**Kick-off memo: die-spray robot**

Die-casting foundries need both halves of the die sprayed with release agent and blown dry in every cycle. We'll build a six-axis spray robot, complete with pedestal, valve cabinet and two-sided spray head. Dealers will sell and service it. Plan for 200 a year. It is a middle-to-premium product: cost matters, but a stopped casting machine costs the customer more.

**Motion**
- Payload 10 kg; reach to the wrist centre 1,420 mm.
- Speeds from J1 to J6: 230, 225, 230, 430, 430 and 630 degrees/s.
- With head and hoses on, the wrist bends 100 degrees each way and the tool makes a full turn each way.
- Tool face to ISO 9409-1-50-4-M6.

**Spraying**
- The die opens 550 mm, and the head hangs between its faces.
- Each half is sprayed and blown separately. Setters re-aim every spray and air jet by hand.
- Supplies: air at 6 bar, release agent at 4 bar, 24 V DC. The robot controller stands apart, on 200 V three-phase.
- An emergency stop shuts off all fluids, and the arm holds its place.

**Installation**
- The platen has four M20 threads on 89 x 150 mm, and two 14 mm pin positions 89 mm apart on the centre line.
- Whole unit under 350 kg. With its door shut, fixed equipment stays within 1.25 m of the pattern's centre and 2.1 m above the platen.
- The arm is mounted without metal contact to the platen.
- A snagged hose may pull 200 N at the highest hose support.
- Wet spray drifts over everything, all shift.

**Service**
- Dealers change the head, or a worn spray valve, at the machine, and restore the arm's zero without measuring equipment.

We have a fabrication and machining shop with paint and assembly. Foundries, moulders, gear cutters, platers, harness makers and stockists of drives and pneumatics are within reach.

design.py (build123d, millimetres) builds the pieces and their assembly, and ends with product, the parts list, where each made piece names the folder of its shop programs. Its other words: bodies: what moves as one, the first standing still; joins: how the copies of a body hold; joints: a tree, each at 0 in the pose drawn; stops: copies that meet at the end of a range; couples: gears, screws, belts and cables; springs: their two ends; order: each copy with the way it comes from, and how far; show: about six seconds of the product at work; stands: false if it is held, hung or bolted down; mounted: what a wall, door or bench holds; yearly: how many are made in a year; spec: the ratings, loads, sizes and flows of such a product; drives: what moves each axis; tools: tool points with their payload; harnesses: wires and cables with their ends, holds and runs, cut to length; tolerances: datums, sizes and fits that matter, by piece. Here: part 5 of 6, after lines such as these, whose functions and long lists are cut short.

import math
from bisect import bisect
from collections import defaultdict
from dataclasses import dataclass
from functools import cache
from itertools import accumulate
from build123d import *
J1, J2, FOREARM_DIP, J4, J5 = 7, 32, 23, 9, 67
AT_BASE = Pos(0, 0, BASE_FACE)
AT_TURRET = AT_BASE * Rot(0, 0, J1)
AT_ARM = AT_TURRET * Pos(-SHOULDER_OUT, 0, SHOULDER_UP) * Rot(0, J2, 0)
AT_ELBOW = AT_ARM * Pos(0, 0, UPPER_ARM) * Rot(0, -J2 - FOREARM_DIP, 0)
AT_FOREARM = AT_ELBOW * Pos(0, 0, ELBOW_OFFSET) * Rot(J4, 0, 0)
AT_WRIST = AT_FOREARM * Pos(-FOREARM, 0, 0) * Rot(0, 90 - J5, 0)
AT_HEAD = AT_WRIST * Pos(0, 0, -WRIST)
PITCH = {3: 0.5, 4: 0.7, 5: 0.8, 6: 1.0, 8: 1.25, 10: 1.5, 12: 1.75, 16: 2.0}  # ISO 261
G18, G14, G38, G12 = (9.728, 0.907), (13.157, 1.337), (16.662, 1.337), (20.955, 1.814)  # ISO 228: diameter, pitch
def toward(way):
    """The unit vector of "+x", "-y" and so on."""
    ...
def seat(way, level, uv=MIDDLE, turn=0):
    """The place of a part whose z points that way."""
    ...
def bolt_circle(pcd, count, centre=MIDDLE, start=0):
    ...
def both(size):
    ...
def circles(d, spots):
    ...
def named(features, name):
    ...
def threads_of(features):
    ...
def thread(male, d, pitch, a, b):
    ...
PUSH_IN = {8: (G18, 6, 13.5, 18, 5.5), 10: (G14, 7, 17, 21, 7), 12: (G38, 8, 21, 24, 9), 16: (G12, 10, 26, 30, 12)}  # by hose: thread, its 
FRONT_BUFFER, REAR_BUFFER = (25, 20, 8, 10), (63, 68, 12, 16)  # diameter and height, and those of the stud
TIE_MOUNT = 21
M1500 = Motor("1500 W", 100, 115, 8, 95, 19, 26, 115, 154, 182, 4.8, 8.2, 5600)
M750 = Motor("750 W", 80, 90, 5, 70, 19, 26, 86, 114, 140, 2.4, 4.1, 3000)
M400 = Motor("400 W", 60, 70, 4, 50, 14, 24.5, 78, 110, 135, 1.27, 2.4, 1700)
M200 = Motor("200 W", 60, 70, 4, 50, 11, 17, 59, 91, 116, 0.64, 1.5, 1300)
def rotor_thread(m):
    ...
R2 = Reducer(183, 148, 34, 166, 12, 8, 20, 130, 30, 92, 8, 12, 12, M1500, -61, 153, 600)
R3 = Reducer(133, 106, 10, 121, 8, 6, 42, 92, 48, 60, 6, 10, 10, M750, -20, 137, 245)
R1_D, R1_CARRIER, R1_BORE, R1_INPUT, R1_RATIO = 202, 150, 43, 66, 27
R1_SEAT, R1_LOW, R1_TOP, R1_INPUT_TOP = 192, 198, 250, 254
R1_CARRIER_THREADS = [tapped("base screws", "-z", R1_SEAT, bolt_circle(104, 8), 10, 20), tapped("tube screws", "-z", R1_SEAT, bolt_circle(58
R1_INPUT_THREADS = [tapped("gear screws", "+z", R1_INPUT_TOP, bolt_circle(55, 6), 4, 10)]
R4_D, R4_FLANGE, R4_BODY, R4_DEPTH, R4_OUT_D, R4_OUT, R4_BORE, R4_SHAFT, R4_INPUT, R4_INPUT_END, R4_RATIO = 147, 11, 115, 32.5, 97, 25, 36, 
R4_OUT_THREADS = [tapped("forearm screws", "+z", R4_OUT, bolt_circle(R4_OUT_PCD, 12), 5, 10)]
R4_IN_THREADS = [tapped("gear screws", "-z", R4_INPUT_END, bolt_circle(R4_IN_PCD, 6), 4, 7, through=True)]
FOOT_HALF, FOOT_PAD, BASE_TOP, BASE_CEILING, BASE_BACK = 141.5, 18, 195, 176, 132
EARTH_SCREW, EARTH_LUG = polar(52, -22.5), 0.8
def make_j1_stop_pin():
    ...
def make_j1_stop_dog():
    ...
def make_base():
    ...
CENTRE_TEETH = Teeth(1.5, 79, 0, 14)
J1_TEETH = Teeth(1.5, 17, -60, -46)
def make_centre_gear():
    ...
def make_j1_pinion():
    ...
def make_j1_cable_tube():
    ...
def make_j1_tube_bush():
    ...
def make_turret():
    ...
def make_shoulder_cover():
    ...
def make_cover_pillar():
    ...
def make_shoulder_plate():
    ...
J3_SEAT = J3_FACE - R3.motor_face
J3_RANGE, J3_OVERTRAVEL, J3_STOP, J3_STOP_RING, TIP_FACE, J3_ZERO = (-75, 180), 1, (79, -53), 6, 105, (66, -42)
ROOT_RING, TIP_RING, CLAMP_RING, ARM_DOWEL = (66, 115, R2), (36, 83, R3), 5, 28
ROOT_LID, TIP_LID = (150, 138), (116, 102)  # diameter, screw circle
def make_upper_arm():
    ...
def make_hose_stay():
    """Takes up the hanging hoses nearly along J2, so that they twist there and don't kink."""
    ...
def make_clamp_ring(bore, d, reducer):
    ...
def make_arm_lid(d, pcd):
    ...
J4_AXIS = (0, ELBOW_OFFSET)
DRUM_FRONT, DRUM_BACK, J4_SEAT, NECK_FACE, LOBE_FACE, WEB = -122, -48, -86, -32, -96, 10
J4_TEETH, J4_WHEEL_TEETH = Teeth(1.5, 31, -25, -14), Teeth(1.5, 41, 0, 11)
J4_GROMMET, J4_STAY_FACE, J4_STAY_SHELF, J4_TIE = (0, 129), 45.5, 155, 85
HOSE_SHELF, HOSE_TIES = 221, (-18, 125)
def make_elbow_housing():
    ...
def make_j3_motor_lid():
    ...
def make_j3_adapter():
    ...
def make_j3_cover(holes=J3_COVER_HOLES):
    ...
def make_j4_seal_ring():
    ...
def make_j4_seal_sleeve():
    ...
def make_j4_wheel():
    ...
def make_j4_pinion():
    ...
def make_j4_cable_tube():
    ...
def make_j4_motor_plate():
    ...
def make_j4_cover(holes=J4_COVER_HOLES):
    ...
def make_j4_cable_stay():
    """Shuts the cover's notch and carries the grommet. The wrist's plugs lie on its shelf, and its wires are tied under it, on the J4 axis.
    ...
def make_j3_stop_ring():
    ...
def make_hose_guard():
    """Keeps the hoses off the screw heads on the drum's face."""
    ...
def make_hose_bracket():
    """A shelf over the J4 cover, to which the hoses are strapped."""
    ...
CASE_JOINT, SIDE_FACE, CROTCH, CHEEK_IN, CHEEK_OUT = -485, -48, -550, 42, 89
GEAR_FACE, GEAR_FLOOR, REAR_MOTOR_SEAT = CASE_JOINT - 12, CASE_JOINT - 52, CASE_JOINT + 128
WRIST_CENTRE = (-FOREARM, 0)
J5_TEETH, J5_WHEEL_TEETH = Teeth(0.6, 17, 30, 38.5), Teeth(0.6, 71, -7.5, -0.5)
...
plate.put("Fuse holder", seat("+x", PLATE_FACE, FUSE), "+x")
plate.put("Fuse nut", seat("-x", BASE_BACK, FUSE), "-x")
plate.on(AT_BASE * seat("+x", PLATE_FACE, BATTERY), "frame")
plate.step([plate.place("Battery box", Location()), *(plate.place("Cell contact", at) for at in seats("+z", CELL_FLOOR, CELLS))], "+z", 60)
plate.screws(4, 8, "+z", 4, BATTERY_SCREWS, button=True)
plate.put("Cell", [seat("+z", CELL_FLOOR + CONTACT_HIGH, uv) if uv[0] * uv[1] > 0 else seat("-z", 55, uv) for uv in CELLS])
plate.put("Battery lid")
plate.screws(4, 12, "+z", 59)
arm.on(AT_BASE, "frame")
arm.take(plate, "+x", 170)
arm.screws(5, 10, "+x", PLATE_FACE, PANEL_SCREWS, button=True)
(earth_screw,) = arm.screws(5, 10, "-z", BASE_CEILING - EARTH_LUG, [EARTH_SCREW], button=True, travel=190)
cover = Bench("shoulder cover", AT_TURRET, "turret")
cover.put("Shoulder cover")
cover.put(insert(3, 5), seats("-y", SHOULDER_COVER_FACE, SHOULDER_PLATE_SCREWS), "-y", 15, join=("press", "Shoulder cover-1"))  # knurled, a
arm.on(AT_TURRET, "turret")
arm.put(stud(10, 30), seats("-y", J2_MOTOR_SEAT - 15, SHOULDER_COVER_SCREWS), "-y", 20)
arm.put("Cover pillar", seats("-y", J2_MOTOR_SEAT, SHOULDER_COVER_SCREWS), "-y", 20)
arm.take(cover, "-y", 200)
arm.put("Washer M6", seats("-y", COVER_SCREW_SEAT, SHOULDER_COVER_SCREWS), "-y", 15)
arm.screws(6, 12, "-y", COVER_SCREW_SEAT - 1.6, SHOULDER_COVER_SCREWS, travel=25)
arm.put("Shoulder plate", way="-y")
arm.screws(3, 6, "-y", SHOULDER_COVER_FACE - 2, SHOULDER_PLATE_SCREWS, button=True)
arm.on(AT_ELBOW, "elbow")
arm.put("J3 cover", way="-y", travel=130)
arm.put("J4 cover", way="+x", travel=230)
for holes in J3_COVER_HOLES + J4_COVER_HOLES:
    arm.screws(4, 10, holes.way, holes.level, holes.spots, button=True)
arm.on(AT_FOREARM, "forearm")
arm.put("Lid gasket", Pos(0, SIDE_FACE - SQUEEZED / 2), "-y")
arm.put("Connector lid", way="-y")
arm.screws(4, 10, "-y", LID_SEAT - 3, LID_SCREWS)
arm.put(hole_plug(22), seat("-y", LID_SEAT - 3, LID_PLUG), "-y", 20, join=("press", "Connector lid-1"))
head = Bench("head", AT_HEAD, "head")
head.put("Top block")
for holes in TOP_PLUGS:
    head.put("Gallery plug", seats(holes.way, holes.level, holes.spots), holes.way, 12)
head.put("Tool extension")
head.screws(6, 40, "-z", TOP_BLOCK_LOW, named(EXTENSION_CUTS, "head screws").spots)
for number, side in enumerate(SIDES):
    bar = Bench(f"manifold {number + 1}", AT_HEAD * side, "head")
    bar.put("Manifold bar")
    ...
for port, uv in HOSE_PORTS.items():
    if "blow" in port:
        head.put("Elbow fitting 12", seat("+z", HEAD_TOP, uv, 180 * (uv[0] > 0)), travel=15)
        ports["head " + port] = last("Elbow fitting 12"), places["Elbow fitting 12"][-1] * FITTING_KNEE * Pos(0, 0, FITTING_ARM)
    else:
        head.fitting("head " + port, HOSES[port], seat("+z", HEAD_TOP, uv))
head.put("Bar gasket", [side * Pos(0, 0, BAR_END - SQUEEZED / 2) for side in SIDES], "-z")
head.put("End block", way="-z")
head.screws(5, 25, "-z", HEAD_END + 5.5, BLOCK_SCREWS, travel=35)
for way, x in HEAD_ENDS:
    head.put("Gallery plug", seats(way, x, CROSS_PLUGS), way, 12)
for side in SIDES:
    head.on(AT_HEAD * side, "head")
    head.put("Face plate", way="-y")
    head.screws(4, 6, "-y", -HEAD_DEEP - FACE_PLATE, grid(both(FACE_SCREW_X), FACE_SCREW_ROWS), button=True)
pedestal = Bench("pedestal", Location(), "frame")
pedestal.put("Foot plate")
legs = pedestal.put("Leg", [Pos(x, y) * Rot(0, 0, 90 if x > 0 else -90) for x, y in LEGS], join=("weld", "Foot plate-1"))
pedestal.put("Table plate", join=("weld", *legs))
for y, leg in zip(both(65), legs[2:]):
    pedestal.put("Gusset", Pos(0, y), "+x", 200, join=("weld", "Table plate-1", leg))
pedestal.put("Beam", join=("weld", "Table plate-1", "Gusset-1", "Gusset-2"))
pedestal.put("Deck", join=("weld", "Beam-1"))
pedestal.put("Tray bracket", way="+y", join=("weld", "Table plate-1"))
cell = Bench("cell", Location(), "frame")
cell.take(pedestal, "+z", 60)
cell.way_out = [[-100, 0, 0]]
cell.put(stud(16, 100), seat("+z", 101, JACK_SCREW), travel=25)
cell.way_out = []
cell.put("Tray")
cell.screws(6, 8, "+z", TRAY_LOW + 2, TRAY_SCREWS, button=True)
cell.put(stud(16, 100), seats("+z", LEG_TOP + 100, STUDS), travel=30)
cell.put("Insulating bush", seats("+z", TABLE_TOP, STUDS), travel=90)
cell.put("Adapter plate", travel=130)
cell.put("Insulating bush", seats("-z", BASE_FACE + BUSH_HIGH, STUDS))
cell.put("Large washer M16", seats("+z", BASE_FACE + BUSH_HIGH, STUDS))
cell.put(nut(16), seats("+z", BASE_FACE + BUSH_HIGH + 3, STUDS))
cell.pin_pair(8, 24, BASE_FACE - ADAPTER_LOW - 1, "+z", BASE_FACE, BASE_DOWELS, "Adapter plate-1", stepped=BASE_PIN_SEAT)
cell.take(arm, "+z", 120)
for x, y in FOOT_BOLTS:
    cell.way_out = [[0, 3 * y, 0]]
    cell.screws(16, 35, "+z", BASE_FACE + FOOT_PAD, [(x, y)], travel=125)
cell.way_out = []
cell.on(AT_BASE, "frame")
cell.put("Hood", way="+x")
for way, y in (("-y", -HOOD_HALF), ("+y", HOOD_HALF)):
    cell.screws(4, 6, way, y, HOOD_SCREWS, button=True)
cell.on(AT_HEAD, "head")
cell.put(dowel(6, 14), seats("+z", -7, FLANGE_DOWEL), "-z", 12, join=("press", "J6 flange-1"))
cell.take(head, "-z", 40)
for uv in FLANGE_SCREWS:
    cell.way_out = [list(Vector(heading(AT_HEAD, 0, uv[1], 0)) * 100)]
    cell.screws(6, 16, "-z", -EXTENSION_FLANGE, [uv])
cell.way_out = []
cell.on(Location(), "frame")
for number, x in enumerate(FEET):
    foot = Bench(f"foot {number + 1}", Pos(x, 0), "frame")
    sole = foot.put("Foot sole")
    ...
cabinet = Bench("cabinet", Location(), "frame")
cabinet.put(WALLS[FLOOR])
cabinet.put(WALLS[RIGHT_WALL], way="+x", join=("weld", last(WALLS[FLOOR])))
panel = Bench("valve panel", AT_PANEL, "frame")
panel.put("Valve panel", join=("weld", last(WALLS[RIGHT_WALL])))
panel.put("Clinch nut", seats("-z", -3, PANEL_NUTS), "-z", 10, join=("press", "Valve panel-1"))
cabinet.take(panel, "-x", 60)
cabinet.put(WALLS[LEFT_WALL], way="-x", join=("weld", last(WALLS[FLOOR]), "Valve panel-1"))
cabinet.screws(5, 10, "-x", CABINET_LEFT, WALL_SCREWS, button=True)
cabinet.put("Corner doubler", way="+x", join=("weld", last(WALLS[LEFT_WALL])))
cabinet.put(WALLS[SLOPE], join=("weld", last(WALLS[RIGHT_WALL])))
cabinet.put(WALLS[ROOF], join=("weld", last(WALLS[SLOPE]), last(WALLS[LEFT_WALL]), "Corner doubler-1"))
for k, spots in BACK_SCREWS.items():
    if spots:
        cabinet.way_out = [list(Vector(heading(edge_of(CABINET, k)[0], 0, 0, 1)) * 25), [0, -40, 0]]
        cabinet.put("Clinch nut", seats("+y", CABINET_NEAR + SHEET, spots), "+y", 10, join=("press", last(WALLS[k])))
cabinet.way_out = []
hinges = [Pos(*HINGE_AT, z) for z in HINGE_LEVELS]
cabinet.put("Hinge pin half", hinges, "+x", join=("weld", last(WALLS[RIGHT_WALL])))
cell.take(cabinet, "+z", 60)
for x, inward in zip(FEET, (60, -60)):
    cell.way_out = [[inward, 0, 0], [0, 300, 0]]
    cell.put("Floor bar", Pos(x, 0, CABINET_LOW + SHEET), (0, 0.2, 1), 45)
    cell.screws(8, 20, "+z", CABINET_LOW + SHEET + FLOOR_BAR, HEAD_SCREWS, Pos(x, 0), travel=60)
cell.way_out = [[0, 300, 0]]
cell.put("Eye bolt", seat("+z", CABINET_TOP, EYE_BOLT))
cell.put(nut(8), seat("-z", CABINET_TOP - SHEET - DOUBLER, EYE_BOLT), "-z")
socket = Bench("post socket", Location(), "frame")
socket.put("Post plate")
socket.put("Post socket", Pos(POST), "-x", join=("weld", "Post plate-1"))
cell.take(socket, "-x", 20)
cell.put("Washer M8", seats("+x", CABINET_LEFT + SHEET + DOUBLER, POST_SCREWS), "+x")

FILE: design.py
cell.screws(8, 16, "+x", CABINET_LEFT + SHEET + DOUBLER + 1.6, POST_SCREWS, travel=60)
AT_BOOM = Pos(POST) * Rot(0, 0, BOOM_LIE)
post = Bench("post", AT_BOOM, "frame")
post.put("Hose post")
post.put("Boom", way="+x", join=("weld", "Hose post-1"))
post.put("Boom gusset", way="-z", join=("weld", "Hose post-1", "Boom-1"))
post.tie_mount("boom", seat("+y", BOOM_HOLES[0].level, BOOM_HOLES[0].spots[0], 90))
post.way_out = [list(Vector(heading(AT_BOOM, 1, 0, 0)) * 50)]
post.put(nut(8), seats("-y", BOOM[0] / 2 - BOOM[2], BOOM_HOLES[0].spots), "-y", 10)
cell.take(post, "+z", 130)
cell.screws(8, 12, "+y", POST_SPIGOT / 2 + 12, SOCKET_HOLES[0].spots, Pos(POST))
cell.put(grommet(17, 22), seat("+z", CABINET_LOW + SHEET, AIR_INLET), "-z", 15)
cell.put(grommet(11, 16), seat("+z", CABINET_LOW + SHEET, LIQUID_INLET), "-z", 15)
cell.put(grommet(38, 44), seat("+x", CABINET_LEFT + SHEET, HOSE_OUTLET), "+x")
cell.put("Control socket", seat("-z", CABINET_LOW, CONTROL_SOCKET), "-z", 20)
cell.put("Socket nut", seat("+z", CABINET_LOW + SHEET, CONTROL_SOCKET))
cell.way_out = []
cell.on(AT_PANEL, "frame")
for hold, uv in zip(("leads", "hoses"), PANEL_TIES):
    cell.tie_mount(hold, seat("+z", 0, uv, 90))
    cell.put(nut(8), seat("-z", -3, uv), "-z", 15)
valves = Bench("valves", AT_PANEL * Pos(MANIFOLD_AT), "frame")
valves.put("Valve manifold")
for port, u in STATIONS.items():
    under = SANDWICH_HIGH * ("air" in port)
    if under:
        valves.put("Sandwich regulator", Pos(u, 0, MANIFOLD_HIGH))
    valves.put("Air valve", Pos(u, 0, MANIFOLD_HIGH + under))
    valves.screws(4, 35 + under, "+z", under + VALVE_HIGH, VALVE_SCREWS, Pos(u, 0, MANIFOLD_HIGH))
    valves.fitting(port, HOSES[port], seat("+y", 34, OUTLETS[port]))
for way, x in MANIFOLD_ENDS:
    valves.put("Silencer", seat(way, x, EXHAUST_GALLERY), way, 15)
valves.fitting("manifold", 16, seat("-x", -90, MANIFOLD_GALLERY))
valves.put("Pressure switch", seat("+x", 90, MANIFOLD_GALLERY), "+x", 15)
cell.take(valves, "+z", 180)
cell.screws(5, 45, "+z", MANIFOLD_HIGH, MANIFOLD_SCREWS, Pos(MANIFOLD_AT))
air = Bench("regulator", AT_PANEL * Pos(REGULATOR_AT), "frame")
air.put("Filter regulator")
for port, holes in zip(("air in", "air out"), REGULATOR_PORTS):
    air.fitting(port, 16, seat(holes.way, holes.level, holes.spots[0]))
cell.take(air, "+z", 180)
cell.screws(5, 10, "+z", 3, [(u, 42) for u, _ in EARS], Pos(REGULATOR_AT), button=True)
liquid = Bench("liquid valve", AT_PANEL * Pos(LIQUID_VALVE_AT), "frame")
liquid.put("Liquid valve")
liquid.put("Strainer", seat("-y", -25, (0, LIQUID_AXIS), 90), "-y", 15)
liquid.fitting("liquid in", 10, seat("-y", -80, (0, LIQUID_AXIS)))
liquid.fitting("liquid", 8, seat("+y", 25, (0, LIQUID_AXIS)))
cell.take(liquid, "+z", 180)
cell.screws(5, 10, "+z", 3, EARS, Pos(LIQUID_VALVE_AT), button=True)
cell.on(AT_PANEL * Pos(BOARD_AT), "frame")
cell.put(standoff(3, 10), seats("+z", 0, BOARD_SCREWS), travel=15)
cell.put("Valve board", Pos(0, 0, 10), travel=170)
cell.screws(3, 6, "+z", 10 + BOARD_THICK, BOARD_SCREWS, button=True)
cell.on(AT_FOREARM, "forearm")
cell.steps.append({"put": [cell.place("Hose strap", Location())], "in_place": "wound"})
joins.append(["Hose strap-1", "Forearm rear case-1", "tie"])  # wrapped round and closed by hook and loop
cell.on(AT_HEAD, "head")
cell.put("Boot back", way="+y")
cell.put("Boot front", way="-y", join=("sew", "Boot back-1"))
for (holes,) in BOOT_HOLES.values():
    cell.screws(3, 6, holes.way, holes.level, holes.spots, button=True)
door = Bench("door", Location(), "door")
door.put("Door")
door.put("Hinge socket half", hinges, "+x", join=("weld", "Door-1"))
door.put("Door gasket", way="-y", join=("glue", "Door-1"))
AT_LATCH = seat("+y", DOOR_FACE, LOCK_AT)
door.unit({"Latch housing": "door", "Latch spindle": "latch"}, AT_LATCH, "+y", 30)
door.put("Latch nut", seat("-y", DOOR_FACE - SHEET, LOCK_AT), "-y", 25)
cell.on(Location(), "frame")
cell.way_out = [[0, 300, 0]]
cell.take(door, "+z", 25)
cell.way_out = [[40, 0, 350], [0, -250, 0]]
cell.put("Latch cam", AT_LATCH, "-y", 20, "latch")
cell.screws(5, 10, "-z", CAM_BACK, at=AT_LATCH, body="latch", button=True)
cell.way_out = []
cell.put("Back panel", way="-y")
cell.screws(5, 10, "-y", CABINET_NEAR - SHEET, sum(BACK_SCREWS.values(), []), button=True)
cell.put("Name plate", way="-y", join=("glue", "Back panel-1"))


# ---------------------------------------------------------------- parts list
def made(material, finish, threads=(), **more):
    return {"material": material, "finish": finish, **({"threads": threads} if threads else {}), **more}


def bought(name, material, finish, grams=0, threads=(), **more):
    return {"bought": name, **made(material, finish, threads, **more), **({"grams": grams} if grams else {})}


# The foundry solution-treats and ages the aluminium castings to T6 before they are machined: they yield at 165 MPa or more.
IRON, CAST_ALUMINIUM, ALUMINIUM, ALUMINIUM_SHEET = "cast iron", "aluminium A356", "aluminium 6061-T6", "aluminium 5052-H32"
SEAL_STEEL = "stainless steel 420"  # hardened, for all that a lip seal runs on in the wet
TOUGH_STEEL = "alloy steel 42CrMo4"  # quenched and tempered as sold: it yields at 750 MPa
MILD_STEEL, STEEL_SHEET, GEAR_STEEL, BLUE = "mild steel S235", "steel DC01", "case-hardening steel 16MnCr5", "#3c78dc anodised aluminium"
J1_REDUCER = f"hollow cycloidal reducer {R1_RATIO}:1 with main bearings, 490 N m"
J2_REDUCER = f"two-stage cycloidal reducer {R2.ratio}:1 with main bearings and input gear, {R2.torque} N m"
J3_REDUCER = f"two-stage cycloidal reducer {R3.ratio}:1 with main bearings and input gear, {R3.torque} N m"
J4_REDUCER = f"hollow strain wave reducer, size 32, {R4_RATIO}:1 with crossed roller bearing, 76 N m"
J5_SET, J6_SET = (f"hypoid reducer set {ratio}:1, case-hardened and lapped as a pair" for ratio in (J5_HYPOID, J6_HYPOID))
BATTERY_BOX, HINGE, LATCH = "battery box 4 x AA with contact springs, screwed lid and solder tags, 6 V", "lift-off pin hinge 16 x 80 with welding lugs, steel", "quarter-turn latch, 8 mm square key, IP65"

pieces = {
    "Base": made(IRON, DARK_GREY),
    "Turret": made(IRON, YELLOW),
    "J1 stop pin": made(TOUGH_STEEL, "blackened steel"),
    "J1 stop dog": made(TOUGH_STEEL, "blackened steel"),
    "J1 centre gear": made(GEAR_STEEL, "steel"),
    "J1 pinion": made(GEAR_STEEL, "steel"),
    "J1 cable tube": made(SEAL_STEEL, "ground steel"),
    "J1 tube bush": made("acetal (POM)", "black plastic"),
    "Shoulder cover": made("PC-ABS V0", YELLOW.replace("paint", "plastic")),
    "Cover pillar": made("steel C45", "zinc steel"),
    "Shoulder plate": made(ALUMINIUM_SHEET, "white paint"),
    "Upper arm": made(CAST_ALUMINIUM, YELLOW),
    "Root clamp ring": made(TOUGH_STEEL, "blackened steel"),
    "Tip clamp ring": made(TOUGH_STEEL, "blackened steel"),
    "Root lid": made(ALUMINIUM_SHEET, YELLOW),
    "Hose stay": made(MILD_STEEL, GREY),
    "Tip lid": made(ALUMINIUM_SHEET, YELLOW),
    "Elbow housing": made(CAST_ALUMINIUM, YELLOW),
    "J3 motor lid": made(ALUMINIUM, YELLOW),
    "J3 adapter": made("steel C45", "blackened steel"),
    "J3 stop ring": made("structural steel S355", "blackened steel"),
    "J3 cover": made("PC-ABS V0", YELLOW.replace("paint", "plastic")),
    "J4 seal ring": made(ALUMINIUM, YELLOW),
    "J4 seal sleeve": made(SEAL_STEEL, "ground steel"),
    "J4 wheel": made(GEAR_STEEL, "steel"),
    "J4 pinion": made(GEAR_STEEL, "steel"),
    "J4 cable tube": made(SEAL_STEEL, "ground steel"),
    "J4 motor plate": made(ALUMINIUM, "aluminium"),
    "J4 cover": made("PC-ABS V0", YELLOW.replace("paint", "plastic")),
    "J4 cable stay": made(STEEL_SHEET, "zinc steel"),
    "Hose guard": made(MILD_STEEL, "zinc steel"),
    "Hose bracket": made(MILD_STEEL, GREY),
    "Forearm rear case": made(CAST_ALUMINIUM, YELLOW, threads_of(CASE_CUTS)),
    "Forearm gear case": made(CAST_ALUMINIUM, YELLOW),
    "Wrist motor plate": made(ALUMINIUM, YELLOW),
    "J6 motor plate": made(ALUMINIUM, "aluminium"),
    "Forearm cable stay": made(MILD_STEEL, "zinc steel"),
    "J5 pinion": made(GEAR_STEEL, "steel"),
    "J5 wheel": made(GEAR_STEEL, "steel"),
    "J6 wheel": made(GEAR_STEEL, "steel"),
    "Bearing keeper": made("structural steel S355", "steel"),
    "J6 idler": made(GEAR_STEEL, "steel"),
    "J6 drive shaft": made(GEAR_STEEL, "steel"),
    "End washer": made("stainless steel 304", "stainless steel"),
    "Side arm": made(ALUMINIUM, YELLOW),
    "Connector lid": made(ALUMINIUM_SHEET, YELLOW),
    "Cheek cover": made(ALUMINIUM_SHEET, YELLOW),
    "Lid gasket": made("rubber FKM", "black rubber"),
    "Cheek gasket": made("rubber FKM", "black rubber"),
    "Wrist housing": made(CAST_ALUMINIUM, YELLOW),
    "J5 hub": made(SEAL_STEEL, "ground steel"),
    "Cross shaft spacer": made("steel C45", "steel"),
    "J5 ring shim": made("stainless steel 304", "stainless steel"),
    "Trunnion sleeve": made(SEAL_STEEL, "ground steel"),
    "J5 retainer": made("stainless steel 304", "stainless steel"),
    "J6 cartridge": made("steel C45", "blackened steel"),
    "J6 flange": made(SEAL_STEEL, "blackened steel", [FLANGE_THREAD]),
    "J6 lock nut": made("steel C45", "steel", [NUT_THREAD]),
    "Tool extension": made(ALUMINIUM, "black anodised aluminium"),
    "Top block": made(ALUMINIUM, "anodised aluminium"),
    "Manifold bar": made("aluminium 6063-T6", "anodised aluminium"),
    "End block": made(ALUMINIUM, "anodised aluminium"),
    "Bar gasket": made("rubber FKM", "black rubber"),
    "Face plate": made(ALUMINIUM_SHEET, "white paint"),
    "Nozzle body": made(ALUMINIUM, BLUE, named(NOZZLE_CUTS, "cap thread").threads()),
    "Nozzle gasket": made("rubber FKM", "black rubber"),
    "Needle": made("stainless steel 303", "stainless steel"),
    "Needle seat": made("acetal (POM)", "white plastic"),
    "Needle spring": made("stainless spring steel 301", "stainless steel"),
    "Nozzle cap": made(ALUMINIUM, BLUE, [CAP_THREAD]),
    "Blow tube": made("copper", "copper"),
    "Blow jet": made("brass C360", "brass"),
    "Boot front": made("fabric", "#6e6e73 fabric"),
    "Boot back": made("fabric", "#6e6e73 fabric"),
    "Foot plate": made(MILD_STEEL, FRAME_GREY),
    "Leg": made(MILD_STEEL, FRAME_GREY),
    "Table plate": made(MILD_STEEL, FRAME_GREY, threads_of(TABLE_HOLES)),
    "Gusset": made(MILD_STEEL, FRAME_GREY),
    "Beam": made(MILD_STEEL, FRAME_GREY),
    "Deck": made(MILD_STEEL, FRAME_GREY),
    "Adapter plate": made(MILD_STEEL, GREY),
    "Insulating bush": made("phenolic laminate", "black plastic"),
    "Tray bracket": made(MILD_STEEL, FRAME_GREY),
    "Tray": made(STEEL_SHEET, FRAME_GREY),
    "Foot sole": made(MILD_STEEL, GREY),

    "Foot upright": made(MILD_STEEL, GREY),
    "Foot web": made(MILD_STEEL, GREY),
    "Foot head": made(MILD_STEEL, GREY),
    "Floor bar": made(MILD_STEEL, "zinc steel"),
    "Connector plate": made(MILD_STEEL, "zinc steel"),
    "Base cable stay": made(MILD_STEEL, "zinc steel"),
    "Hood": made(STEEL_SHEET, GREY),
    "Cabinet floor": made(STEEL_SHEET, GREY),
    "Cabinet right wall": made(STEEL_SHEET, GREY),
    "Cabinet slope": made(STEEL_SHEET, GREY),
    "Cabinet roof": made(STEEL_SHEET, GREY),
    "Cabinet left wall": made(STEEL_SHEET, GREY),
    "Back panel": made(STEEL_SHEET, GREY),
    "Name plate": made("acrylic", "#d8dad9 plastic"),
    "Door": made(STEEL_SHEET, GREY),
    "Post plate": made(MILD_STEEL, GREY),
    "Corner doubler": made(MILD_STEEL, GREY),
    "Post socket": made(MILD_STEEL, GREY),
    "Hose post": made(MILD_STEEL, GREY),
    "Boom": made(MILD_STEEL, GREY),
    "Boom gusset": made(MILD_STEEL, GREY),
    "Valve panel": made(STEEL_SHEET, GREY),
    "Valve manifold": made(ALUMINIUM, "anodised aluminium"),
    "Valve board": made("FR4", "green plastic"),
    "J1 reducer case": bought(J1_REDUCER, "steel", "blackened steel", 5200),
    "J1 reducer carrier": bought(J1_REDUCER, "steel", "steel", 6700, threads_of(R1_CARRIER_THREADS)),
    "J1 reducer input": bought(J1_REDUCER, "steel", "steel", 650, threads_of(R1_INPUT_THREADS)),
    "J2 reducer case": bought(J2_REDUCER, "steel", YELLOW, 2500),
    "J2 reducer output": bought(J2_REDUCER, "steel", "steel", 6300, threads_of(R2.out_threads())),
    "J2 reducer input": bought(J2_REDUCER, "steel", "steel", 140),
    "J3 reducer case": bought(J3_REDUCER, "steel", YELLOW, 1400),
    "J3 reducer output": bought(J3_REDUCER, "steel", "steel", 2600, threads_of(R3.out_threads())),
    "J3 reducer input": bought(J3_REDUCER, "steel", "steel", 140),
    "J4 reducer case": bought(J4_REDUCER, "steel", "steel", 1900),
    "J4 reducer output": bought(J4_REDUCER, "steel", "steel", 1000, threads_of(R4_OUT_THREADS)),
    "J4 reducer input": bought(J4_REDUCER, "steel", "steel", 300, threads_of(R4_IN_THREADS)),
    "J5 hypoid pinion": bought(J5_SET, "steel", "steel", 165, threads_of(HYPOID_THREAD)),
    "J5 hypoid ring": bought(J5_SET, "steel", "steel", 220),
    "J6 hypoid pinion": bought(J6_SET, "steel", "steel", 170, threads_of(HYPOID_THREAD)),
    "J6 hypoid ring": bought(J6_SET, "steel", "steel", 80),
    # A gear cutter supplies the hypoid and bevel pairs, with shanks and hubs to drawing.
    "Bevel pinion": bought(f"straight bevel pinion shaft, module {BEVEL_MODULE}, {BEVEL_TEETH} teeth, case-hardened", "steel", "steel", 70, threads_of(CROSS_SHAFT_THREAD)),
    "Bevel wheel": bought(f"straight bevel wheel, module {BEVEL_MODULE}, {BEVEL_RATIO * BEVEL_TEETH} teeth, case-hardened", "steel", "steel", 125, threads_of(BEVEL_SET_SCREWS)),
    "Bevel key": bought("parallel key DIN 6885 A 4 x 4 x 12", "steel", "steel"),
    "Coupling": bought("Oldham coupling 25 x 30 with clamping hubs, bores 11, one with keyway, 4 N m, 1 mm offset", "aluminium", "aluminium", 32, threads_of(COUPLING_HOLES)),
    "Parallel key": bought("parallel key DIN 6885 B 4 x 4 x 10", "steel", "steel"),
    "Screw plug": bought("screw plug DIN 908 M10 x 1 with seal", "steel", "zinc steel", 0, [thread(True, 10, 1, 0, -6)]),
    "Tie mount": bought("heavy-duty cable tie mount for an M8 screw, PA66", "PA6", "black plastic"),
    "Power socket": bought("heavy-duty panel socket, size 16B with two levers, 32 crimp contacts + PE, 500 V 16 A, IP65", "aluminium", "grey paint", 260),
    "Signal socket": bought("circular connector M23, 17 pins, flanged panel socket, IP67", "brass", "nickel", 45),
    "Buffer": bought("rubber buffer 25 x 20 with an M8 x 10 stud", "rubber NBR", "black rubber", 22, [thread(True, 8, PITCH[8], 0, -10)]),
    "Rear buffer": bought("polyurethane buffer 63 x 63, 95 Shore A, on a 5 mm steel base with an M12 x 16 stud", "TPU", "black rubber", 370, [thread(True, 12, PITCH[12], 0, -REAR_BUFFER[3])]),
    "Battery box": bought(BATTERY_BOX, "ABS", "black plastic", 35, threads_of(BATTERY_LID_THREAD)),
    "Battery lid": bought(BATTERY_BOX, "ABS", "black plastic", 6),
    "Cell contact": bought(BATTERY_BOX, "spring steel", "nickel", flexible=True),
    "Clinch nut": {"bought": "CLINCH M5"},
    "Washer M6": {"bought": "ISO7089 M6"},
    "Washer M8": {"bought": "ISO7089 M8"},
    "Large washer M16": bought("large or penny washer ISO7093 M16, 50 x 3, zinc steel", "steel", "zinc steel"),
    "Fuse holder": bought("panel fuse holder M12 x 1 with a 5 x 20 fuse, 0.5 A, and solder tags", "PA6", "black plastic", 6, [thread(True, 12, 1, 0, -9)]),
    "Lead bush": bought("push-in rubber grommet, bore 6, for an 8 mm hole", "rubber NBR", "black rubber"),
    "Fuse nut": bought("panel nut M12 x 1", "brass", "nickel", 0, [thread(False, 12, 1, 0, 3)]),
    "Cell": {"bought": "CELL AA"},
    "Spray tip": bought("ball-joint spray tip M8 x 1, 1.6 mm orifice, stainless", "stainless steel", "stainless steel", 0, [thread(True, 8, 1, 0, -5.5)]),
    "Tube nut": bought("compression fitting M10 x 1 for 6 mm tube, brass", "brass", "nickel", 0, [thread(True, 10, 1, 0, -7)]),
    "Gallery plug": bought("screw plug DIN 906 R1/8, stainless", "stainless steel", "stainless steel", 0, [thread(True, *G18, 0, -7)]),
    "Push-in fitting 8": bought("push-in fitting G1/8, 8 mm tube, round body, 16 bar", "brass", "nickel", 12, [thread(True, *G18, 0, -PUSH_IN[8][1])]),
    "Push-in fitting 10": bought("push-in fitting G1/4, 10 mm tube, round body, 16 bar", "brass", "nickel", 22, [thread(True, *G14, 0, -PUSH_IN[10][1])]),
    "Push-in fitting 12": bought("push-in fitting G3/8, 12 mm tube, round body, 16 bar", "brass", "nickel", 38, [thread(True, *G38, 0, -PUSH_IN[12][1])]),
    "Push-in fitting 16": bought("push-in fitting G1/2, 16 mm tube, round body, 16 bar", "brass", "nickel", 70, [thread(True, *G12, 0, -PUSH_IN[16][1])]),
    "Elbow fitting 12": bought("push-in swivel elbow G3/8, 12 mm tube, 16 bar", "brass", "nickel", 55, [thread(True, *G38, 0, -PUSH_IN[12][1])]),
    "Hose strap": bought("hook-and-loop strap 18 x 700", "webbing", "black fabric", flexible=True),
    "Door gasket": bought("self-adhesive hollow door seal 12 x 9, EPDM", "rubber EPDM", "black rubber", 160),
    "Hinge pin half": bought(HINGE, "steel", GREY),
    "Hinge socket half": bought(HINGE, "steel", GREY),
    "Latch housing": bought(LATCH, "zinc", "chrome", 0, [thread(True, 19, 1, 0, -LATCH_GRIP)]),
    "Latch spindle": bought(LATCH, "zinc", "chrome", 0, threads_of(LATCH_THREAD)),
    "Latch cam": bought("ramped cam 30 mm for a quarter-turn latch", "steel", "zinc steel"),
    "Latch nut": bought("panel nut M19 x 1", "brass", "nickel", 0, [thread(False, 19, 1, 0, 3)]),
    "Eye bolt": bought("eye bolt DIN 580 M8", "steel", "zinc steel", 47, [thread(True, 8, PITCH[8], 0, -13)]),
    "Control socket": bought("circular connector M12 A, 12 pins, panel socket: 24 V supply inlet and valve commands, 1.5 A", "brass", "nickel", 20, [thread(True, 16, 1.5, 0, -9)]),
    "Socket nut": bought("panel nut M16 x 1.5", "brass", "nickel", 0, [thread(False, 16, 1.5, 0, 3)]),
    "Air valve": bought("pneumatic solenoid valve 3/2 for a sub-base, with seal, 1400 l/min, 24 V DC 2.5 W, closed at rest", "aluminium", "aluminium", 150),
    "Sandwich regulator": bought("sandwich pressure regulator for a sub-base valve, with seal, 0.5 to 6 bar", "aluminium", "aluminium", 130),
    "Silencer": bought("exhaust silencer G1/8, porous sintered bronze", "brass", "brass", 8, [thread(True, *G18, 0, -6)]),
    "Filter regulator": bought("air filter regulator G1/2 with gauge and bracket, 0.5 to 8.5 bar", "aluminium", "#e4e2da paint", 620, threads_of(REGULATOR_PORTS)),
    "Liquid valve": bought("solenoid valve 2/2 for water, stainless, FKM, 10 bar, 24 V DC 6 W, closed at rest", "stainless steel", "stainless steel", 380, threads_of(LIQUID_PORTS)),
    "Strainer": bought("Y strainer G1/4, 100 mesh, stainless", "stainless steel", "stainless steel", 130, [thread(True, *G14, 0, -9), *threads_of(STRAINER_PORT)]),
    "Pressure switch": bought("pressure switch G1/4, 1 to 10 bar, 42 V 2 A, with leads", "brass", "nickel", 90, [thread(True, *G14, 0, -9)]),
}
for size in (M1500, M750, M400, M200):
    for part, (finish, share) in MOTOR_PARTS.items():
        name = f"AC servomotor {size.name}, 200 V {size.amps} A, {size.torque} N m, to {size.top_speed} rpm, IP67, with short shaft, oil seal, 24 V brake and absolute encoder"
        pieces[f"Motor {size.name} {part}"] = bought(name, "steel", finish, round(size.grams * share), threads_of(rotor_thread(size)) * (part == "rotor"))
pieces.update({name: entry for name, (entry, _, _) in standard.items()})
for name, entry in pieces.items():
    if "bought" not in entry:
        entry["folder"] = name.lower().replace(" ", "_")


# ---------------------------------------------------------------- cables and hoses
# 200 V three-phase, up to 8.2 A rated and 21 A for a second: from the controller's breaker and six amplifiers by the power socket to each motor.
# Earth: from the power socket's PE contact, which makes first, to a splice, and from there to each motor and to a screw of its own in the base.
# 24 V, 0.5 A a brake: from the controller's brake outputs, by the same socket and plugs. Its stop circuit cuts both.
# 5 V, 0.15 A an encoder: by the two signal sockets. Each encoder has one cable, with twisted pairs for supply, data and cells under one screen.
# The screen has a pin of its own in every plug, and is earthed at the encoder's case and at the controller.
# 6 V: from the four cells at the base through a 0.5 A fuse and two splices into the encoder cables; it keeps their counts while the power is off.
# 24 V, 1 A: by the control socket to the valve board's fuse; its seven drivers switch the valves, and the pressure switch reports back.
HOSE_SLEEVE = "grey conduit 48"

def tied(hold, lift, aside=0, rise=0):
    copy, frame = tie_mounts[hold]
    return {"tie": copy, "at": point(frame, 0, aside, TIE_MOUNT + lift), "along": heading(frame, 1, 0, rise)}


def lying(frame, at, along, **hold):
    return {**hold, "at": point(frame, *at), "along": heading(frame, *along)}


def end_on(copy, by, frame, at=(0, 0, 0), out=(0, 0, 1), row=(0, 1, 0), **more):
    return {"on": copy, "by": by, "at": point(frame, *at), "out": heading(frame, *out), "row": heading(frame, *row), **more}


def fitted(port):
    return end_on(ports[port][0], "fitting", ports[port][1])


def sleeved(*via, cover="grey sleeve"):
    return {"via": list(via), "cover": cover}


# The arm's wires are fine-stranded and lie loose in their sleeves, so that they twist freely between the ties on the J1 and J4 axes. All plugs are IP67.
def motor_ends(axis, power_exit=None, encoder_exit=None):
    """A motor's two plugs; an exit, in the motor's frame, makes an angled one."""
    motor = motors[axis]
    plugs = {100: ("M17 6", "M12 8"), 80: ("M12 power 6", "M12 8"), 60: ("push-pull 6", "M8 8")}[motor["size"].square]
    parts = ("brake" if motor["size"].square > 60 else "stator", "encoder")
    return {
        f"{axis} {end}": end_on(motor[part], plug, motor["frame"], *mouth, keyed="length and label", **({"exit": heading(motor["frame"], *way), "row": Vector(way).cross(Vector(mouth[1]))} if way else {}))
        for end, part, plug, mouth, way in zip(("power", "encoder"), parts, plugs, motor["size"].mouths(), (power_exit, encoder_exit))
    }


def power_wires(axis, start, first, earth, end):
    """A motor's phases, brake and earth; first is the pin before its first at the start."""
    amps = motors[axis]["size"].amps
    gauge = "AWG16" if amps > 5 else "AWG20"
    lines = [("U", gauge, "brown", amps), ("V", gauge, "black", amps), ("W", gauge, "grey", amps), ("brake +", "AWG22", "red", 0.5), ("brake -", "AWG22", "blue", 0.5)]
    wires = [[f"{axis} {net}", f"{start}.{first + pin}", f"{end}.{pin}", f"{size} PTFE flex 600 V {colour}", load] for pin, (net, size, colour, load) in enumerate(lines, 1)]
    return [*wires, ["PE", earth, f"{end}.6", f"{gauge} PTFE flex 600 V green-yellow"]]


def encoder_cores(axis):
    """Net, colour and amps of the three pairs and the screen's drain wire."""
    return [(f"{axis} 5V", "red", 0.15), (f"{axis} 0V", "black", 0.15), (f"{axis} data +", "white", 0.01), (f"{axis} data -", "green", 0.01), ("+6V", "orange", 0.001), ("0V cells", "brown", 0.001), (f"{axis} screen", "grey", 0)]


def encoder_cable(axis, start, first, end, second):
    cores = [[net, str(first + pin), str(second + pin), colour, amps] for pin, (net, colour, amps) in enumerate(encoder_cores(axis), 1)]
    return {"kind": "7x0.08 screened twisted-pair torsion robot cable", "d": 3, "from": start, "to": end, "cores": cores}


# The wrist's harness is plugged on the bench, threaded through J4 with the wrist, and joined to the arm's under the J4 cover.
WRIST_PLUGS = {"J5 link": ("push-pull 6", 20, 164), "J6 link": ("push-pull 6", 6, 164), "signal link": ("M12 17", 36, 165)}
CELL_SPLICES = {"+6V": "plus splice", "0V cells": "minus splice"}


def wrist_links(way, mate):
    return {name: end_on("J4 cable stay-1", plug, AT_ELBOW, (70, y, z), (way, 0, 0), mates=f"{mate}.{name}", keyed="keyway and label") for name, (plug, y, z) in WRIST_PLUGS.items()}


AT_SOCKET = places["Power socket"][0]
ARM_HARNESS = {
    "name": "Arm", "after": "@connector plate", "cables": [],
    "ends": {
        "power": end_on("Connector plate-1", "heavy-duty 32", AT_SOCKET, (0, 0, -10), (0, 0, -1), drawn="Power socket-1", amps=16, fitted_in_place=True),
        "PE contact": end_on("Power socket-1", "screw", AT_SOCKET, (0, 36, -10), (0, 0, -1)),
        "earth": end_on(earth_screw, "ring M5", AT_BASE, (*EARTH_SCREW, BASE_CEILING), (*EARTH_SCREW, 0), (0, 0, -1)),
        "earth splice": lying(AT_BASE, (62, -38, 95), (0, 0, -1), by="splice"),
        **{f"signal {k}": end_on("Connector plate-1", "M23 17", frame, (0, 0, -10), (0, 0, -1), drawn=f"Signal socket-{k}", keyed="keyway", fitted_in_place=True) for k, frame in enumerate(places["Signal socket"], 1)},
        "jackets": lying(AT_BASE, (62, 8, 72), (0, 0, -1), by="strip"),
        **{name: lying(AT_BASE, (x, 8, 140), (0, 0, -1), by="splice") for name, x in zip(CELL_SPLICES.values(), (44, 54))},
        "battery": end_on("Battery box-1", "solder", places["Battery box"][0], (-8, 0, 0), (0, 0, -1), pitch=2),
        "fuse": end_on("Fuse holder-1", "solder", places["Fuse holder"][0], (0, 0, -24), (0, 0, -1), pitch=4),
        **motor_ends("J1"), **motor_ends("J2", (0, 1, 0), (0, 1, 0)), **motor_ends("J3", (0, 1, 0), (0, 1, 0)), **motor_ends("J4", None, (0, -1, 0)),
        **wrist_links(-1, "Wrist"),
    },
    "wires": [
        ["PE", "PE contact.1", "earth splice.1", "2.5 mm2 green-yellow"], ["PE", "earth splice.1", "earth.1", "2.5 mm2 green-yellow"],
        *([net, a, b, f"AWG26 PTFE flex 600 V {colour}", 0.001] for net, a, b, colour in (("+6V cells", "battery.1", "fuse.1", "red"), ("+6V", "fuse.2", "plus splice.1", "orange"), ("0V cells", "battery.2", "minus splice.1", "brown"))),
    ],
    "holds": {
        "base": lying(AT_BASE, (0, 0, BASE_TIE), (0, 0, 1), tie="Base cable stay-1"),
        "base fork": lying(AT_BASE, (42, -3, 28), (-1, 0, -0.5)),
        "cells": lying(AT_BASE, (80, 31, BASE_TIE + 13), (-1, -0.6, 0), tie="Base cable stay-1"),
        "signal fork": lying(AT_BASE, (62, 8, 100), (0, 0, -1)),
        "turret": tied("turret", 8), "shoulder": tied("shoulder", 5, 3), "arm low": tied("arm low", 6, 12), "arm high": tied("arm high", 6, 12), "elbow": tied("elbow", 6, -12),
        "J2 fork": lying(AT_TURRET, (0, 114, 347), (0, 1, 0)),
        "shoulder fork": lying(AT_TURRET, (-98, -100, 328), (0.2, -1, 0.2)),
        "J3 fork": lying(AT_ELBOW, (-42, 68, 102), (1, 0, 0.8)),
        "J3 motor": lying(AT_ELBOW, (86, -6, 32), (0, -1, 0.3)),
        "J4 fork": lying(AT_ELBOW, (0, 27, 135), (0, -1, 0.8)),
    },
    "runs": [
        ["signal 1", 80, "signal fork"], ["signal 2", 80, "signal fork"], ["battery", 70, "cells"], ["fuse", 95, "cells"], ["cells", 45, "signal fork"],
        *([name, 50, "signal fork"] for name in CELL_SPLICES.values()), ["signal fork", 29, "jackets"], ["jackets", 55, "base fork"], ["power", 125, "base fork"],
        ["PE contact", 85, "earth splice"], ["earth", 95, "earth splice"], ["earth splice", 85, "base fork"],
        sleeved("base fork", 61, "base", 350, point(AT_BASE, 0, 0, 200), point(AT_BASE, 0, 0, 295), "turret", 30, "J2 fork"),
        sleeved("J2 fork", 210, point(AT_TURRET, -48, 160, 335), "shoulder", 165, point(AT_TURRET, -98, -45, 324), "shoulder fork"),
        sleeved("shoulder fork", 225, point(AT_TURRET, -45, -190, 365), "J1 power"),
        sleeved("shoulder fork", 260, point(AT_TURRET, -45, -175, 365), point(AT_TURRET, -35, -200, 450), "J1 encoder"),
        sleeved("shoulder fork", 135, "J2 power"), sleeved("shoulder fork", 190, point(AT_TURRET, -85, -200, 350), "J2 encoder"),
        sleeved("J2 fork", 500, point(AT_TURRET, -80, 230, 390), point(AT_ARM, 0, 170, 40), "arm low", 246, "arm high"),
        sleeved("arm high", 440, point(AT_ARM, -30, 250, 560), point(AT_ELBOW, -110, 170, 10), "elbow", 75, "J3 fork", 80, point(AT_ELBOW, J4_GROMMET[0], J4_STAY_FACE, J4_GROMMET[1]), "J4 fork"),
        sleeved("J3 fork", 200, point(AT_ELBOW, 65, 55, 70), "J3 motor"), ["J3 motor", 50, "J3 power"], ["J3 motor", 85, "J3 encoder"],
        sleeved("J4 fork", 210, point(AT_ELBOW, 30, 0, 190), point(AT_ELBOW, 100, -25, 202), "J4 power"), sleeved("J4 fork", 180, point(AT_ELBOW, 30, 0, 180), "J4 encoder"),
        *(["J4 fork", length, name] for name, length in zip(WRIST_PLUGS, (55, 55, 48))),
    ],
}
WRIST_HARNESS = {
    "name": "Wrist", "after": "Forearm cable stay-1", "wires": [], "cables": [],
    "ends": {**motor_ends("J5"), **motor_ends("J6"), **{name: {**end, "after": "@connector plate"} for name, end in wrist_links(1, "Arm").items()}},
    "holds": {
        "elbow": lying(AT_ELBOW, (J4_TIE, *J4_AXIS), (-1, 0, 0), tie="J4 cable stay-1", after="@connector plate"),
        "forearm": lying(AT_FOREARM, (FOREARM_TIE, 1, 0), (-1, 0, 0), tie="Forearm cable stay-1"),
    },
    "runs": [
        *([name, length, "elbow"] for name, length in zip(WRIST_PLUGS, (70, 65, 90))),
        sleeved("elbow", 268, point(AT_ELBOW, -20, *J4_AXIS), point(AT_ELBOW, -110, *J4_AXIS), "forearm"),
        ["forearm", 105, "J6 power"], ["forearm", 57, "J6 encoder"],
        sleeved("forearm", 250, point(AT_FOREARM, -245, 38, 20), point(AT_FOREARM, -350, 52, 26), "J5 power"),
        sleeved("forearm", 200, point(AT_FOREARM, -245, 40, 16), point(AT_FOREARM, -300, 54, 20), "J5 encoder"),
    ],
}
for k, axis in enumerate(motors):
    power, signal = f"{axis} power", (f"{axis} encoder", 0)
    if f"{axis} link" in WRIST_PLUGS:
        link = "signal link", 7 * (k - 4)
        WRIST_HARNESS["wires"] += power_wires(axis, f"{axis} link", 0, f"{axis} link.6", power)
        WRIST_HARNESS["cables"].append(encoder_cable(axis, *link, *signal))
        power, signal = f"{axis} link", link
    ARM_HARNESS["wires"] += power_wires(axis, "power", 5 * k, "earth splice.1", power)
    ARM_HARNESS["cables"].append(encoder_cable(axis, "jackets", 7 * k, *signal))
    socket_pins = (f"signal {k // 3 + 1}.{5 * (k % 3) + pin}" for pin in range(1, 6))
    for pin, (net, colour, amps) in enumerate(encoder_cores(axis), 1):
        start = f"{CELL_SPLICES[net]}.1" if net in CELL_SPLICES else next(socket_pins)
        ARM_HARNESS["wires"].append([net, start, f"jackets.{7 * k + pin}", f"AWG28 PTFE flex {colour}", amps])

# Seven hoses run in one sleeve from the valves over the boom, up behind the arm and into the boot.
WRIST_LOOP = 1300  # free from the forearm's strap to the head's tie, for a full turn of J6 each way

SPRAY_HOSES = {
    "name": "Spray hoses", "after": "Valve board-1",
    "ends": {port: fitted(port) for name in HOSE_PORTS for port in (name, "head " + name)},
    "cables": [{"kind": "PU hose", "d": d, "from": name, "to": "head " + name} for name, d in HOSES.items()],
    "holds": {
        "panel": tied("hoses", 15), "boom": tied("boom", 15), "stay": lying(AT_ARM, (20, 165, 130), (0, -1, 0.6), tie="Hose stay-1"),
        "arm low": tied("arm low", 15, -11), "arm high": tied("arm high", 15, -11), "elbow": tied("elbow", 15, 11, -0.15),
        "elbow back": lying(AT_ELBOW, (210, 38, 156), (0.1, -0.1, 1), tie="Hose bracket-1"),
        "shelf back": lying(AT_ELBOW, (HOSE_TIES[1], 18, HOSE_SHELF + 16), (-1, 0.05, 0), tie="Hose bracket-1"),
        "shelf front": lying(AT_ELBOW, (HOSE_TIES[0], 36, HOSE_SHELF + 16), (-1, 1.1, 0.2), tie="Hose bracket-1"),
        "strap": lying(AT_FOREARM, (STRAP_AT, *STRAP_HOSES), (-1, 0.35, 0.05), by="Hose strap-1"),
        "head": lying(AT_HEAD, (7, 34, -95), (-0.45, -0.35, -1), tie="Tool extension-1"),
    },
    "runs": [
        *([name, length, "panel"] for name, length in zip(HOSE_PORTS, (265, 240, 220, 210, 195, 180, 475))),
        sleeved("panel", 830, (560, 100, 1425), (CABINET_LEFT, *HOSE_OUTLET), (385, 100, 1560), (360, 170, 1800), "boom"),
        sleeved("boom", 2420, (330, 250, 1080), (330, 260, 730), (310, 280, 530), (225, 310, 420), (100, 340, 410), (-20, 340, 520), (-70, 280, 680), "stay", cover=HOSE_SLEEVE),
        sleeved("stay", 100, "arm low", 246, "arm high", 410, point(AT_ARM, -10, 250, 550), point(AT_ELBOW, -100, 170, -15), "elbow", 364, point(AT_ELBOW, -20, 64, 82), point(AT_ELBOW, 110, 32, 88), "elbow back", 150, "shelf back", 152, "shelf front"),
        sleeved("shelf front", 570, point(AT_ELBOW, -70, 150, 215), point(AT_FOREARM, -190, 230, 0), "strap", WRIST_LOOP, point(AT_FOREARM, -500, 300, -20), point(AT_FOREARM, -600, 540, -100), point(AT_FOREARM, -680, 380, -110), point(AT_HEAD, 50, 80, 20), "head"),
        *(["head", length, "head " + name] for name, length in zip(HOSE_PORTS, (83, 81, 130, 120, 124, 130, 122))),
    ],
}


def hose(name, kind, d, start, *way, port):
    return {"name": name, "after": "Valve board-1", "ends": {"from": start, "to": fitted(port)}, "runs": [["from", *way, "to"]], "cables": [{"kind": kind, "d": d, "from": "from", "to": "to"}]}


SUPPLY_HOSES = [
    hose("Air supply", "black PU hose", 16, {"by": "open", "at": (490, 75, 323), "out": (1, -0.4, 0)}, 680, (550, 57, 332), (*AIR_INLET, CABINET_LOW - 25), (*AIR_INLET, CABINET_LOW + 40), (*AIR_INLET, 700), port="air in"),
    hose("Air link", "black PU hose", 16, fitted("air out"), 355, point(AT_PANEL, -205, 45, 10), port="manifold"),
    hose("Release agent", "white PU hose", 10, {"by": "open", "at": (804, -86, 185), "out": (-0.55, 0, 0.8)}, 566, (750, -80, 255), (690, -45, 325), (*LIQUID_INLET, CABINET_LOW), port="liquid in"),
]

leads = {name: end_on(f"Air valve-{k}", "lead", frame, (0, -66, 16), (0, -1, 0), (1, 0, 0), pitch=2) for k, (name, frame) in enumerate(zip(STATIONS, places["Air valve"]), 1)}
leads["liquid"] = end_on("Liquid valve-1", "lead", places["Liquid valve"][0], (0, 16, 60), (0, 1, 0), (1, 0, 0), pitch=2)
leads["pressure"] = end_on("Pressure switch-1", "lead", places["Pressure switch"][0], (0, 0, 45), pitch=2)
VALVE_LEADS = {
    "name": "Valve leads", "after": "Valve board-1",
    "ends": {**leads, **{ref: {"board": "Valve board-1", "ref": ref, "keyed": "length and label"} for ref in BOARD_PLUGS.values()}},
    "holds": {"panel": tied("leads", 3, 8)},
    "runs": [*([ref, 220 - 4 * k, "panel"] for k, ref in enumerate(BOARD_PLUGS.values())), *(["panel", length, name] for name, length in zip(leads, (125, 145, 175, 190, 215, 240, 435))), ["panel", 410, point(AT_PANEL, 110, 25, 30), "pressure"]],
    "wires": [[net, f"{ref}.{pin}", f"{name}.{pin}", f"AWG24 {colour}", 0.25] for name, ref in BOARD_PLUGS.items() for pin, net, colour in ((1, "+24V", "red"), (2, name, "blue"))],
}
CONTROL_NETS = [("+24V in", "brown", 1), ("0V", "blue", 1), *((f"{name} on", "white", 0.005) for name in (*STATIONS, "liquid")), ("pressure", "yellow", 0.01)]
CONTROL_LEAD = {
    "name": "Control lead", "after": "Valve board-1",
    "ends": {
        "socket": end_on("Control socket-1", "lead", places["Control socket"][0], (0, 0, -9), (0, 0, -1), pins={str(pin): point(places["Control socket"][0], *uv, -9) for pin, uv in enumerate(bolt_circle(8, 10), 1)}),
        "board": {"board": "Valve board-1", "ref": "J1"},
    },
    "runs": [sleeved("socket", 305, "board", cover="spiral")],
    "wires": [[net, f"socket.{pin}", f"board.{pin}", f"AWG24 {colour}", amps] for pin, (net, colour, amps) in enumerate(CONTROL_NETS, 1)],
}
harnesses = [ARM_HARNESS, WRIST_HARNESS, SPRAY_HOSES, *SUPPLY_HOSES, VALVE_LEADS, CONTROL_LEAD]

# ---------------------------------------------------------------- joints and drives
def hinge(name, on, moves, frame, axis, span=None, pose=0):
    """span is the whole range from the zero mark, and pose where the axis stands."""
    return {"name": name, "type": "hinge", "on": on, "moves": moves, "at": point(frame, 0, 0, 0), "axis": heading(frame, *toward(axis)), **({"range": [end - pose for end in span]} if span else {})}


def geared(follows, drive, ratio, follower, driver, **more):
    return {"follows": follows, "drive": drive, "ratio": ratio, "between": [follower, driver], **more}


joints = [
    hinge("J1", "frame", "turret", AT_TURRET * Pos(0, 0, R1_LOW), "+z", both(170), J1),
    hinge("J2", "turret", "upper arm", AT_ARM, "-y", (-90, 160), -J2),
    hinge("J3", "upper arm", "elbow", AT_ELBOW * Pos(0, J3_SEAT, 0), "+y", J3_RANGE, -J2 - FOREARM_DIP),
    hinge("J4", "elbow", "forearm", AT_FOREARM * Pos(J4_SEAT, 0, 0), "+x", both(190), J4),
    hinge("J5", "forearm", "wrist", AT_WRIST, "+y", both(140), -J5),  # the range with hoses; this head meets the forearm from 120, where the controller stops it
    hinge("J6", "wrist", "head", AT_WRIST, "+z", both(360)),
    hinge("J1 centre gear", "turret", "J1 centre gear", AT_TURRET * Pos(0, 0, R1_TOP), "+z"),
    hinge("J4 wheel", "elbow", "J4 wheel", AT_ELBOW * seat("+x", J4_SEAT, J4_AXIS), "+z"),
    hinge("J6 ring", "wrist", "J6 ring", AT_WRIST * Pos(0, CHEEK_IN, 0), "+y"),
    *(hinge(name, "forearm", name, AT_FOREARM * seat("+x", GEAR_FLOOR, centre), "+z") for name, centre in (("J5 hypoid", J5_SHAFT), ("J6 hypoid", J6_SHAFT), ("J6 idler", IDLER))),
    *(hinge(f"{axis} rotor", motor["body"], f"{axis} rotor", motor["frame"], "+z") for axis, motor in motors.items()),
    *({"name": f"needle {k}", "type": "slide", "on": "head", "moves": f"needle {k}", "at": point(at, 0, 0, 10), "axis": heading(at, 0, 0, 1), "range": [0, NEEDLE_LIFT]} for k, at in enumerate(places["Needle"], 1)),
    {**hinge("door", "frame", "door", hinges[0], "-z", (0, 260)), "after": {"latch": 90}, "lifts_off": True, "holds_by": "hand"},
    {**hinge("latch", "door", "latch", AT_LATCH, "+z", (0, 90)), "holds_by": ["Latch housing-1", "Latch spindle-1"]},
]
# Each hypoid "unit" is a bought pair of gears, which runs in the forearm's own bearings
couples = [
    geared("J1 centre gear", "J1", -R1_RATIO, "J1 reducer input-1", "J1 reducer carrier-1", unit=True),
    geared("J1 rotor", "J1 centre gear", -CENTRE_TEETH.count / J1_TEETH.count, "J1 pinion-1", "J1 centre gear-1"),
    geared("J2 rotor", "J2", R2.ratio, "J2 reducer input-1", "J2 reducer output-1", unit=True),
    geared("J3 rotor", "J3", R3.ratio, "J3 reducer input-1", "J3 reducer output-1", unit=True),
    geared("J4 wheel", "J4", -R4_RATIO, "J4 reducer input-1", "J4 reducer output-1", unit=True),
    geared("J4 rotor", "J4 wheel", -J4_WHEEL_TEETH.count / J4_TEETH.count, "J4 pinion-1", "J4 wheel-1"),
    geared("J5 hypoid", "J5", J5_HYPOID, "J5 hypoid pinion-1", "J5 hypoid ring-1", unit=True),
    geared("J5 rotor", "J5 hypoid", -J5_WHEEL_TEETH.count / J5_TEETH.count, "J5 pinion-1", "J5 wheel-1"),
    geared("J6 ring", "J6", BEVEL_RATIO, "Bevel pinion-1", "Bevel wheel-1"),
    geared("J6 hypoid", "J6 ring", -J6_HYPOID, "J6 hypoid pinion-1", "J6 hypoid ring-1", unit=True),  # it turns with J5 as well
    geared("J6 idler", "J6 hypoid", -J6_WHEEL_TEETH.count / IDLER_TEETH.count, "J6 idler-1", "J6 wheel-1"),
    geared("J6 rotor", "J6 idler", -IDLER_TEETH.count / J6_TEETH.count, "J6 drive shaft-1", "J6 idler-1"),
]
# Rated torque is the motor's times the ratio, less losses: J1 4.8 x 125 x 0.68, J2 4.8 x 153 x 0.8, J4 1.27 x 66 x 0.7, J5 0.64 x 83.5 x 0.75.
# The amplifiers hold J3 to what its reducer bears, and J6 to what its bevel pair bears.
RATINGS = {"J1": (410, 1030, 230), "J2": (585, 1200, 225), "J3": (R3.torque, 610, 230), "J4": (58, 175, 430), "J5": (40, 80, 430), "J6": (12, 20, 630)}  # rated and peak N m, degrees a second
drives = [{"joint": axis, "by": [motors[axis]["stator"], motors[axis]["rotor"]], "rated": rated, "peak": peak, "speed": speed, "brake": True} for axis, (rated, peak, speed) in RATINGS.items()]
drives[-1]["with"] = "J5"


def needles(lift):
    return {f"needle {k + 1}": lift for k in range(len(places["Needle"]))}


show = [
    {"move": {"J1": -80, "J2": 30, "J3": 60, "J4": -J4, "J5": -30, "J6": 90}, "seconds": 1.2},
    {"move": {"J1": 95, "J2": 52, "J3": 75, "J5": -23, "J6": -90}, "seconds": 1.5},
    {"move": {"J2": 69, "J3": 52, "J5": 17}, "seconds": 0.9},
    {"move": needles(NEEDLE_LIFT), "seconds": 0.2},
    {"move": {"J2": 52, "J3": 75, "J4": 16, "J5": -23}, "seconds": 1.2},
    {"move": needles(0), "seconds": 0.2},
    {"move": dict.fromkeys(RATINGS, 0), "seconds": 1.3},
]

if __name__ == "__main__":
    assembly = Compound(children=[
        *copies("Base", make_base()),  # Base
        *copies("Turret", make_turret()),  # Turret
        *copies("J1 stop pin", make_j1_stop_pin()),  # J1 stop pin
        *copies("J1 stop dog", make_j1_stop_dog()),  # J1 stop dog
        *copies("J1 centre gear", make_centre_gear()),  # J1 centre gear
        *copies("J1 pinion", make_j1_pinion()),  # J1 pinion
        *copies("J1 cable tube", make_j1_cable_tube()),  # J1 cable tube
        *copies("J1 tube bush", make_j1_tube_bush()),  # J1 tube bush
        *copies("Shoulder cover", make_shoulder_cover()),  # Shoulder cover
        *copies("Cover pillar", make_cover_pillar()),  # Cover pillar
        *copies("Shoulder plate", make_shoulder_plate()),  # Shoulder plate
        *copies("Upper arm", make_upper_arm()),  # Upper arm
        *copies("Root clamp ring", make_clamp_ring(*ROOT_RING)),  # Root clamp ring
        *copies("Tip clamp ring", make_clamp_ring(*TIP_RING)),  # Tip clamp ring
        *copies("Root lid", make_arm_lid(*ROOT_LID)),  # Root lid
        *copies("Hose stay", make_hose_stay()),  # Hose stay
        *copies("Tip lid", make_arm_lid(*TIP_LID)),  # Tip lid
        *copies("Elbow housing", make_elbow_housing()),  # Elbow housing
        *copies("J3 motor lid", make_j3_motor_lid()),  # J3 motor lid
        *copies("J3 adapter", make_j3_adapter()),  # J3 adapter
        *copies("J3 stop ring", make_j3_stop_ring()),  # J3 stop ring
        *copies("J3 cover", make_j3_cover()),  # J3 cover
        *copies("J4 seal ring", make_j4_seal_ring()),  # J4 seal ring
        *copies("J4 seal sleeve", make_j4_seal_sleeve()),  # J4 seal sleeve
        *copies("J4 wheel", make_j4_wheel()),  # J4 wheel
        *copies("J4 pinion", make_j4_pinion()),  # J4 pinion
        *copies("J4 cable tube", make_j4_cable_tube()),  # J4 cable tube
        *copies("J4 motor plate", make_j4_motor_plate()),  # J4 motor plate
        *copies("J4 cover", make_j4_cover()),  # J4 cover
        *copies("J4 cable stay", make_j4_cable_stay()),  # J4 cable stay
        *copies("Hose guard", make_hose_guard()),  # Hose guard
        *copies("Hose bracket", make_hose_bracket()),  # Hose bracket
        *copies("Forearm rear case", make_forearm_rear_case()),  # Forearm rear case
        *copies("Forearm gear case", make_forearm_gear_case()),  # Forearm gear case
        *copies("Wrist motor plate", make_wrist_motor_plate()),  # Wrist motor plate
        *copies("J6 motor plate", make_j6_motor_plate()),  # J6 motor plate
        *copies("Forearm cable stay", make_forearm_cable_stay()),  # Forearm cable stay
        *copies("J5 pinion", make_j5_pinion()),  # J5 pinion
        *copies("J5 wheel", make_wrist_wheel(J5_WHEEL_TEETH)),  # J5 wheel
        *copies("J6 wheel", make_wrist_wheel(J6_WHEEL_TEETH)),  # J6 wheel
        *copies("Bearing keeper", make_bearing_keeper()),  # Bearing keeper
        *copies("J6 idler", make_j6_idler()),  # J6 idler
        *copies("J6 drive shaft", make_j6_drive_shaft()),  # J6 drive shaft
        *copies("End washer", make_end_washer()),  # End washer
        *copies("Side arm", make_side_arm()),  # Side arm
        *copies("Connector lid", make_connector_lid()),  # Connector lid
        *copies("Cheek cover", make_cheek_cover()),  # Cheek cover
        *copies("Lid gasket", make_cover_gasket(CONNECTOR_LID, LID_WINDOW, LID_SCREWS)),  # Lid gasket
        *copies("Cheek gasket", make_cover_gasket(CHEEK_COVER, circles(RING_CHAMBER, [WRIST_CENTRE]), CHEEK_SCREWS)),  # Cheek gasket
        *copies("Wrist housing", make_wrist_housing()),  # Wrist housing
        *copies("J5 hub", make_j5_hub()),  # J5 hub
        *copies("Cross shaft spacer", make_cross_shaft_spacer()),  # Cross shaft spacer
        *copies("J5 ring shim", make_j5_ring_shim()),  # J5 ring shim
        *copies("Trunnion sleeve", make_trunnion_sleeve()),  # Trunnion sleeve
        *copies("J5 retainer", make_j5_retainer()),  # J5 retainer
        *copies("J6 cartridge", make_j6_cartridge()),  # J6 cartridge
        *copies("J6 flange", make_j6_flange()),  # J6 flange
        *copies("J6 lock nut", make_j6_lock_nut()),  # J6 lock nut
        *copies("Tool extension", make_tool_extension()),  # Tool extension
        *copies("Top block", make_top_block()),  # Top block
        *copies("Manifold bar", make_manifold_bar()),  # Manifold bar
        *copies("End block", make_end_block()),  # End block
        *copies("Bar gasket", make_bar_gasket()),  # Bar gasket
        *copies("Face plate", make_face_plate()),  # Face plate
        *copies("Nozzle body", make_nozzle_body()),  # Nozzle body
        *copies("Nozzle gasket", make_nozzle_gasket()),  # Nozzle gasket
        *copies("Needle", make_needle()),  # Needle
        *copies("Needle seat", make_needle_seat()),  # Needle seat
        *copies("Needle spring", make_needle_spring()),  # Needle spring
        *copies("Nozzle cap", make_nozzle_cap()),  # Nozzle cap
        *copies("Blow tube", make_blow_tube()),  # Blow tube
        *copies("Blow jet", make_blow_jet()),  # Blow jet
        *copies("Boot front", make_boot_half(-1, BOOT_FRONT_TOP)),  # Boot front
        *copies("Boot back", make_boot_half(1, BOOT_BACK_TOP)),  # Boot back
        *copies("Foot plate", make_foot_plate()),  # Foot plate
        *copies("Leg", make_leg()),  # Leg
        *copies("Table plate", make_table_plate()),  # Table plate
        *copies("Gusset", make_gusset()),  # Gusset
        *copies("Beam", make_beam()),  # Beam
        *copies("Deck", make_deck()),  # Deck
        *copies("Adapter plate", make_adapter_plate()),  # Adapter plate
        *copies("Insulating bush", make_insulating_bush()),  # Insulating bush
        *copies("Tray bracket", make_tray_bracket()),  # Tray bracket
        *copies("Tray", make_tray()),  # Tray
        *copies("Foot sole", make_foot_sole()),  # Foot sole
        *copies("Foot upright", make_foot_upright()),  # Foot upright
        *copies("Foot web", make_foot_web()),  # Foot web
        *copies("Foot head", make_foot_head()),  # Foot head
        *copies("Floor bar", make_floor_bar()),  # Floor bar
        *copies("Connector plate", make_connector_plate()),  # Connector plate
        *copies("Base cable stay", make_base_cable_stay()),  # Base cable stay
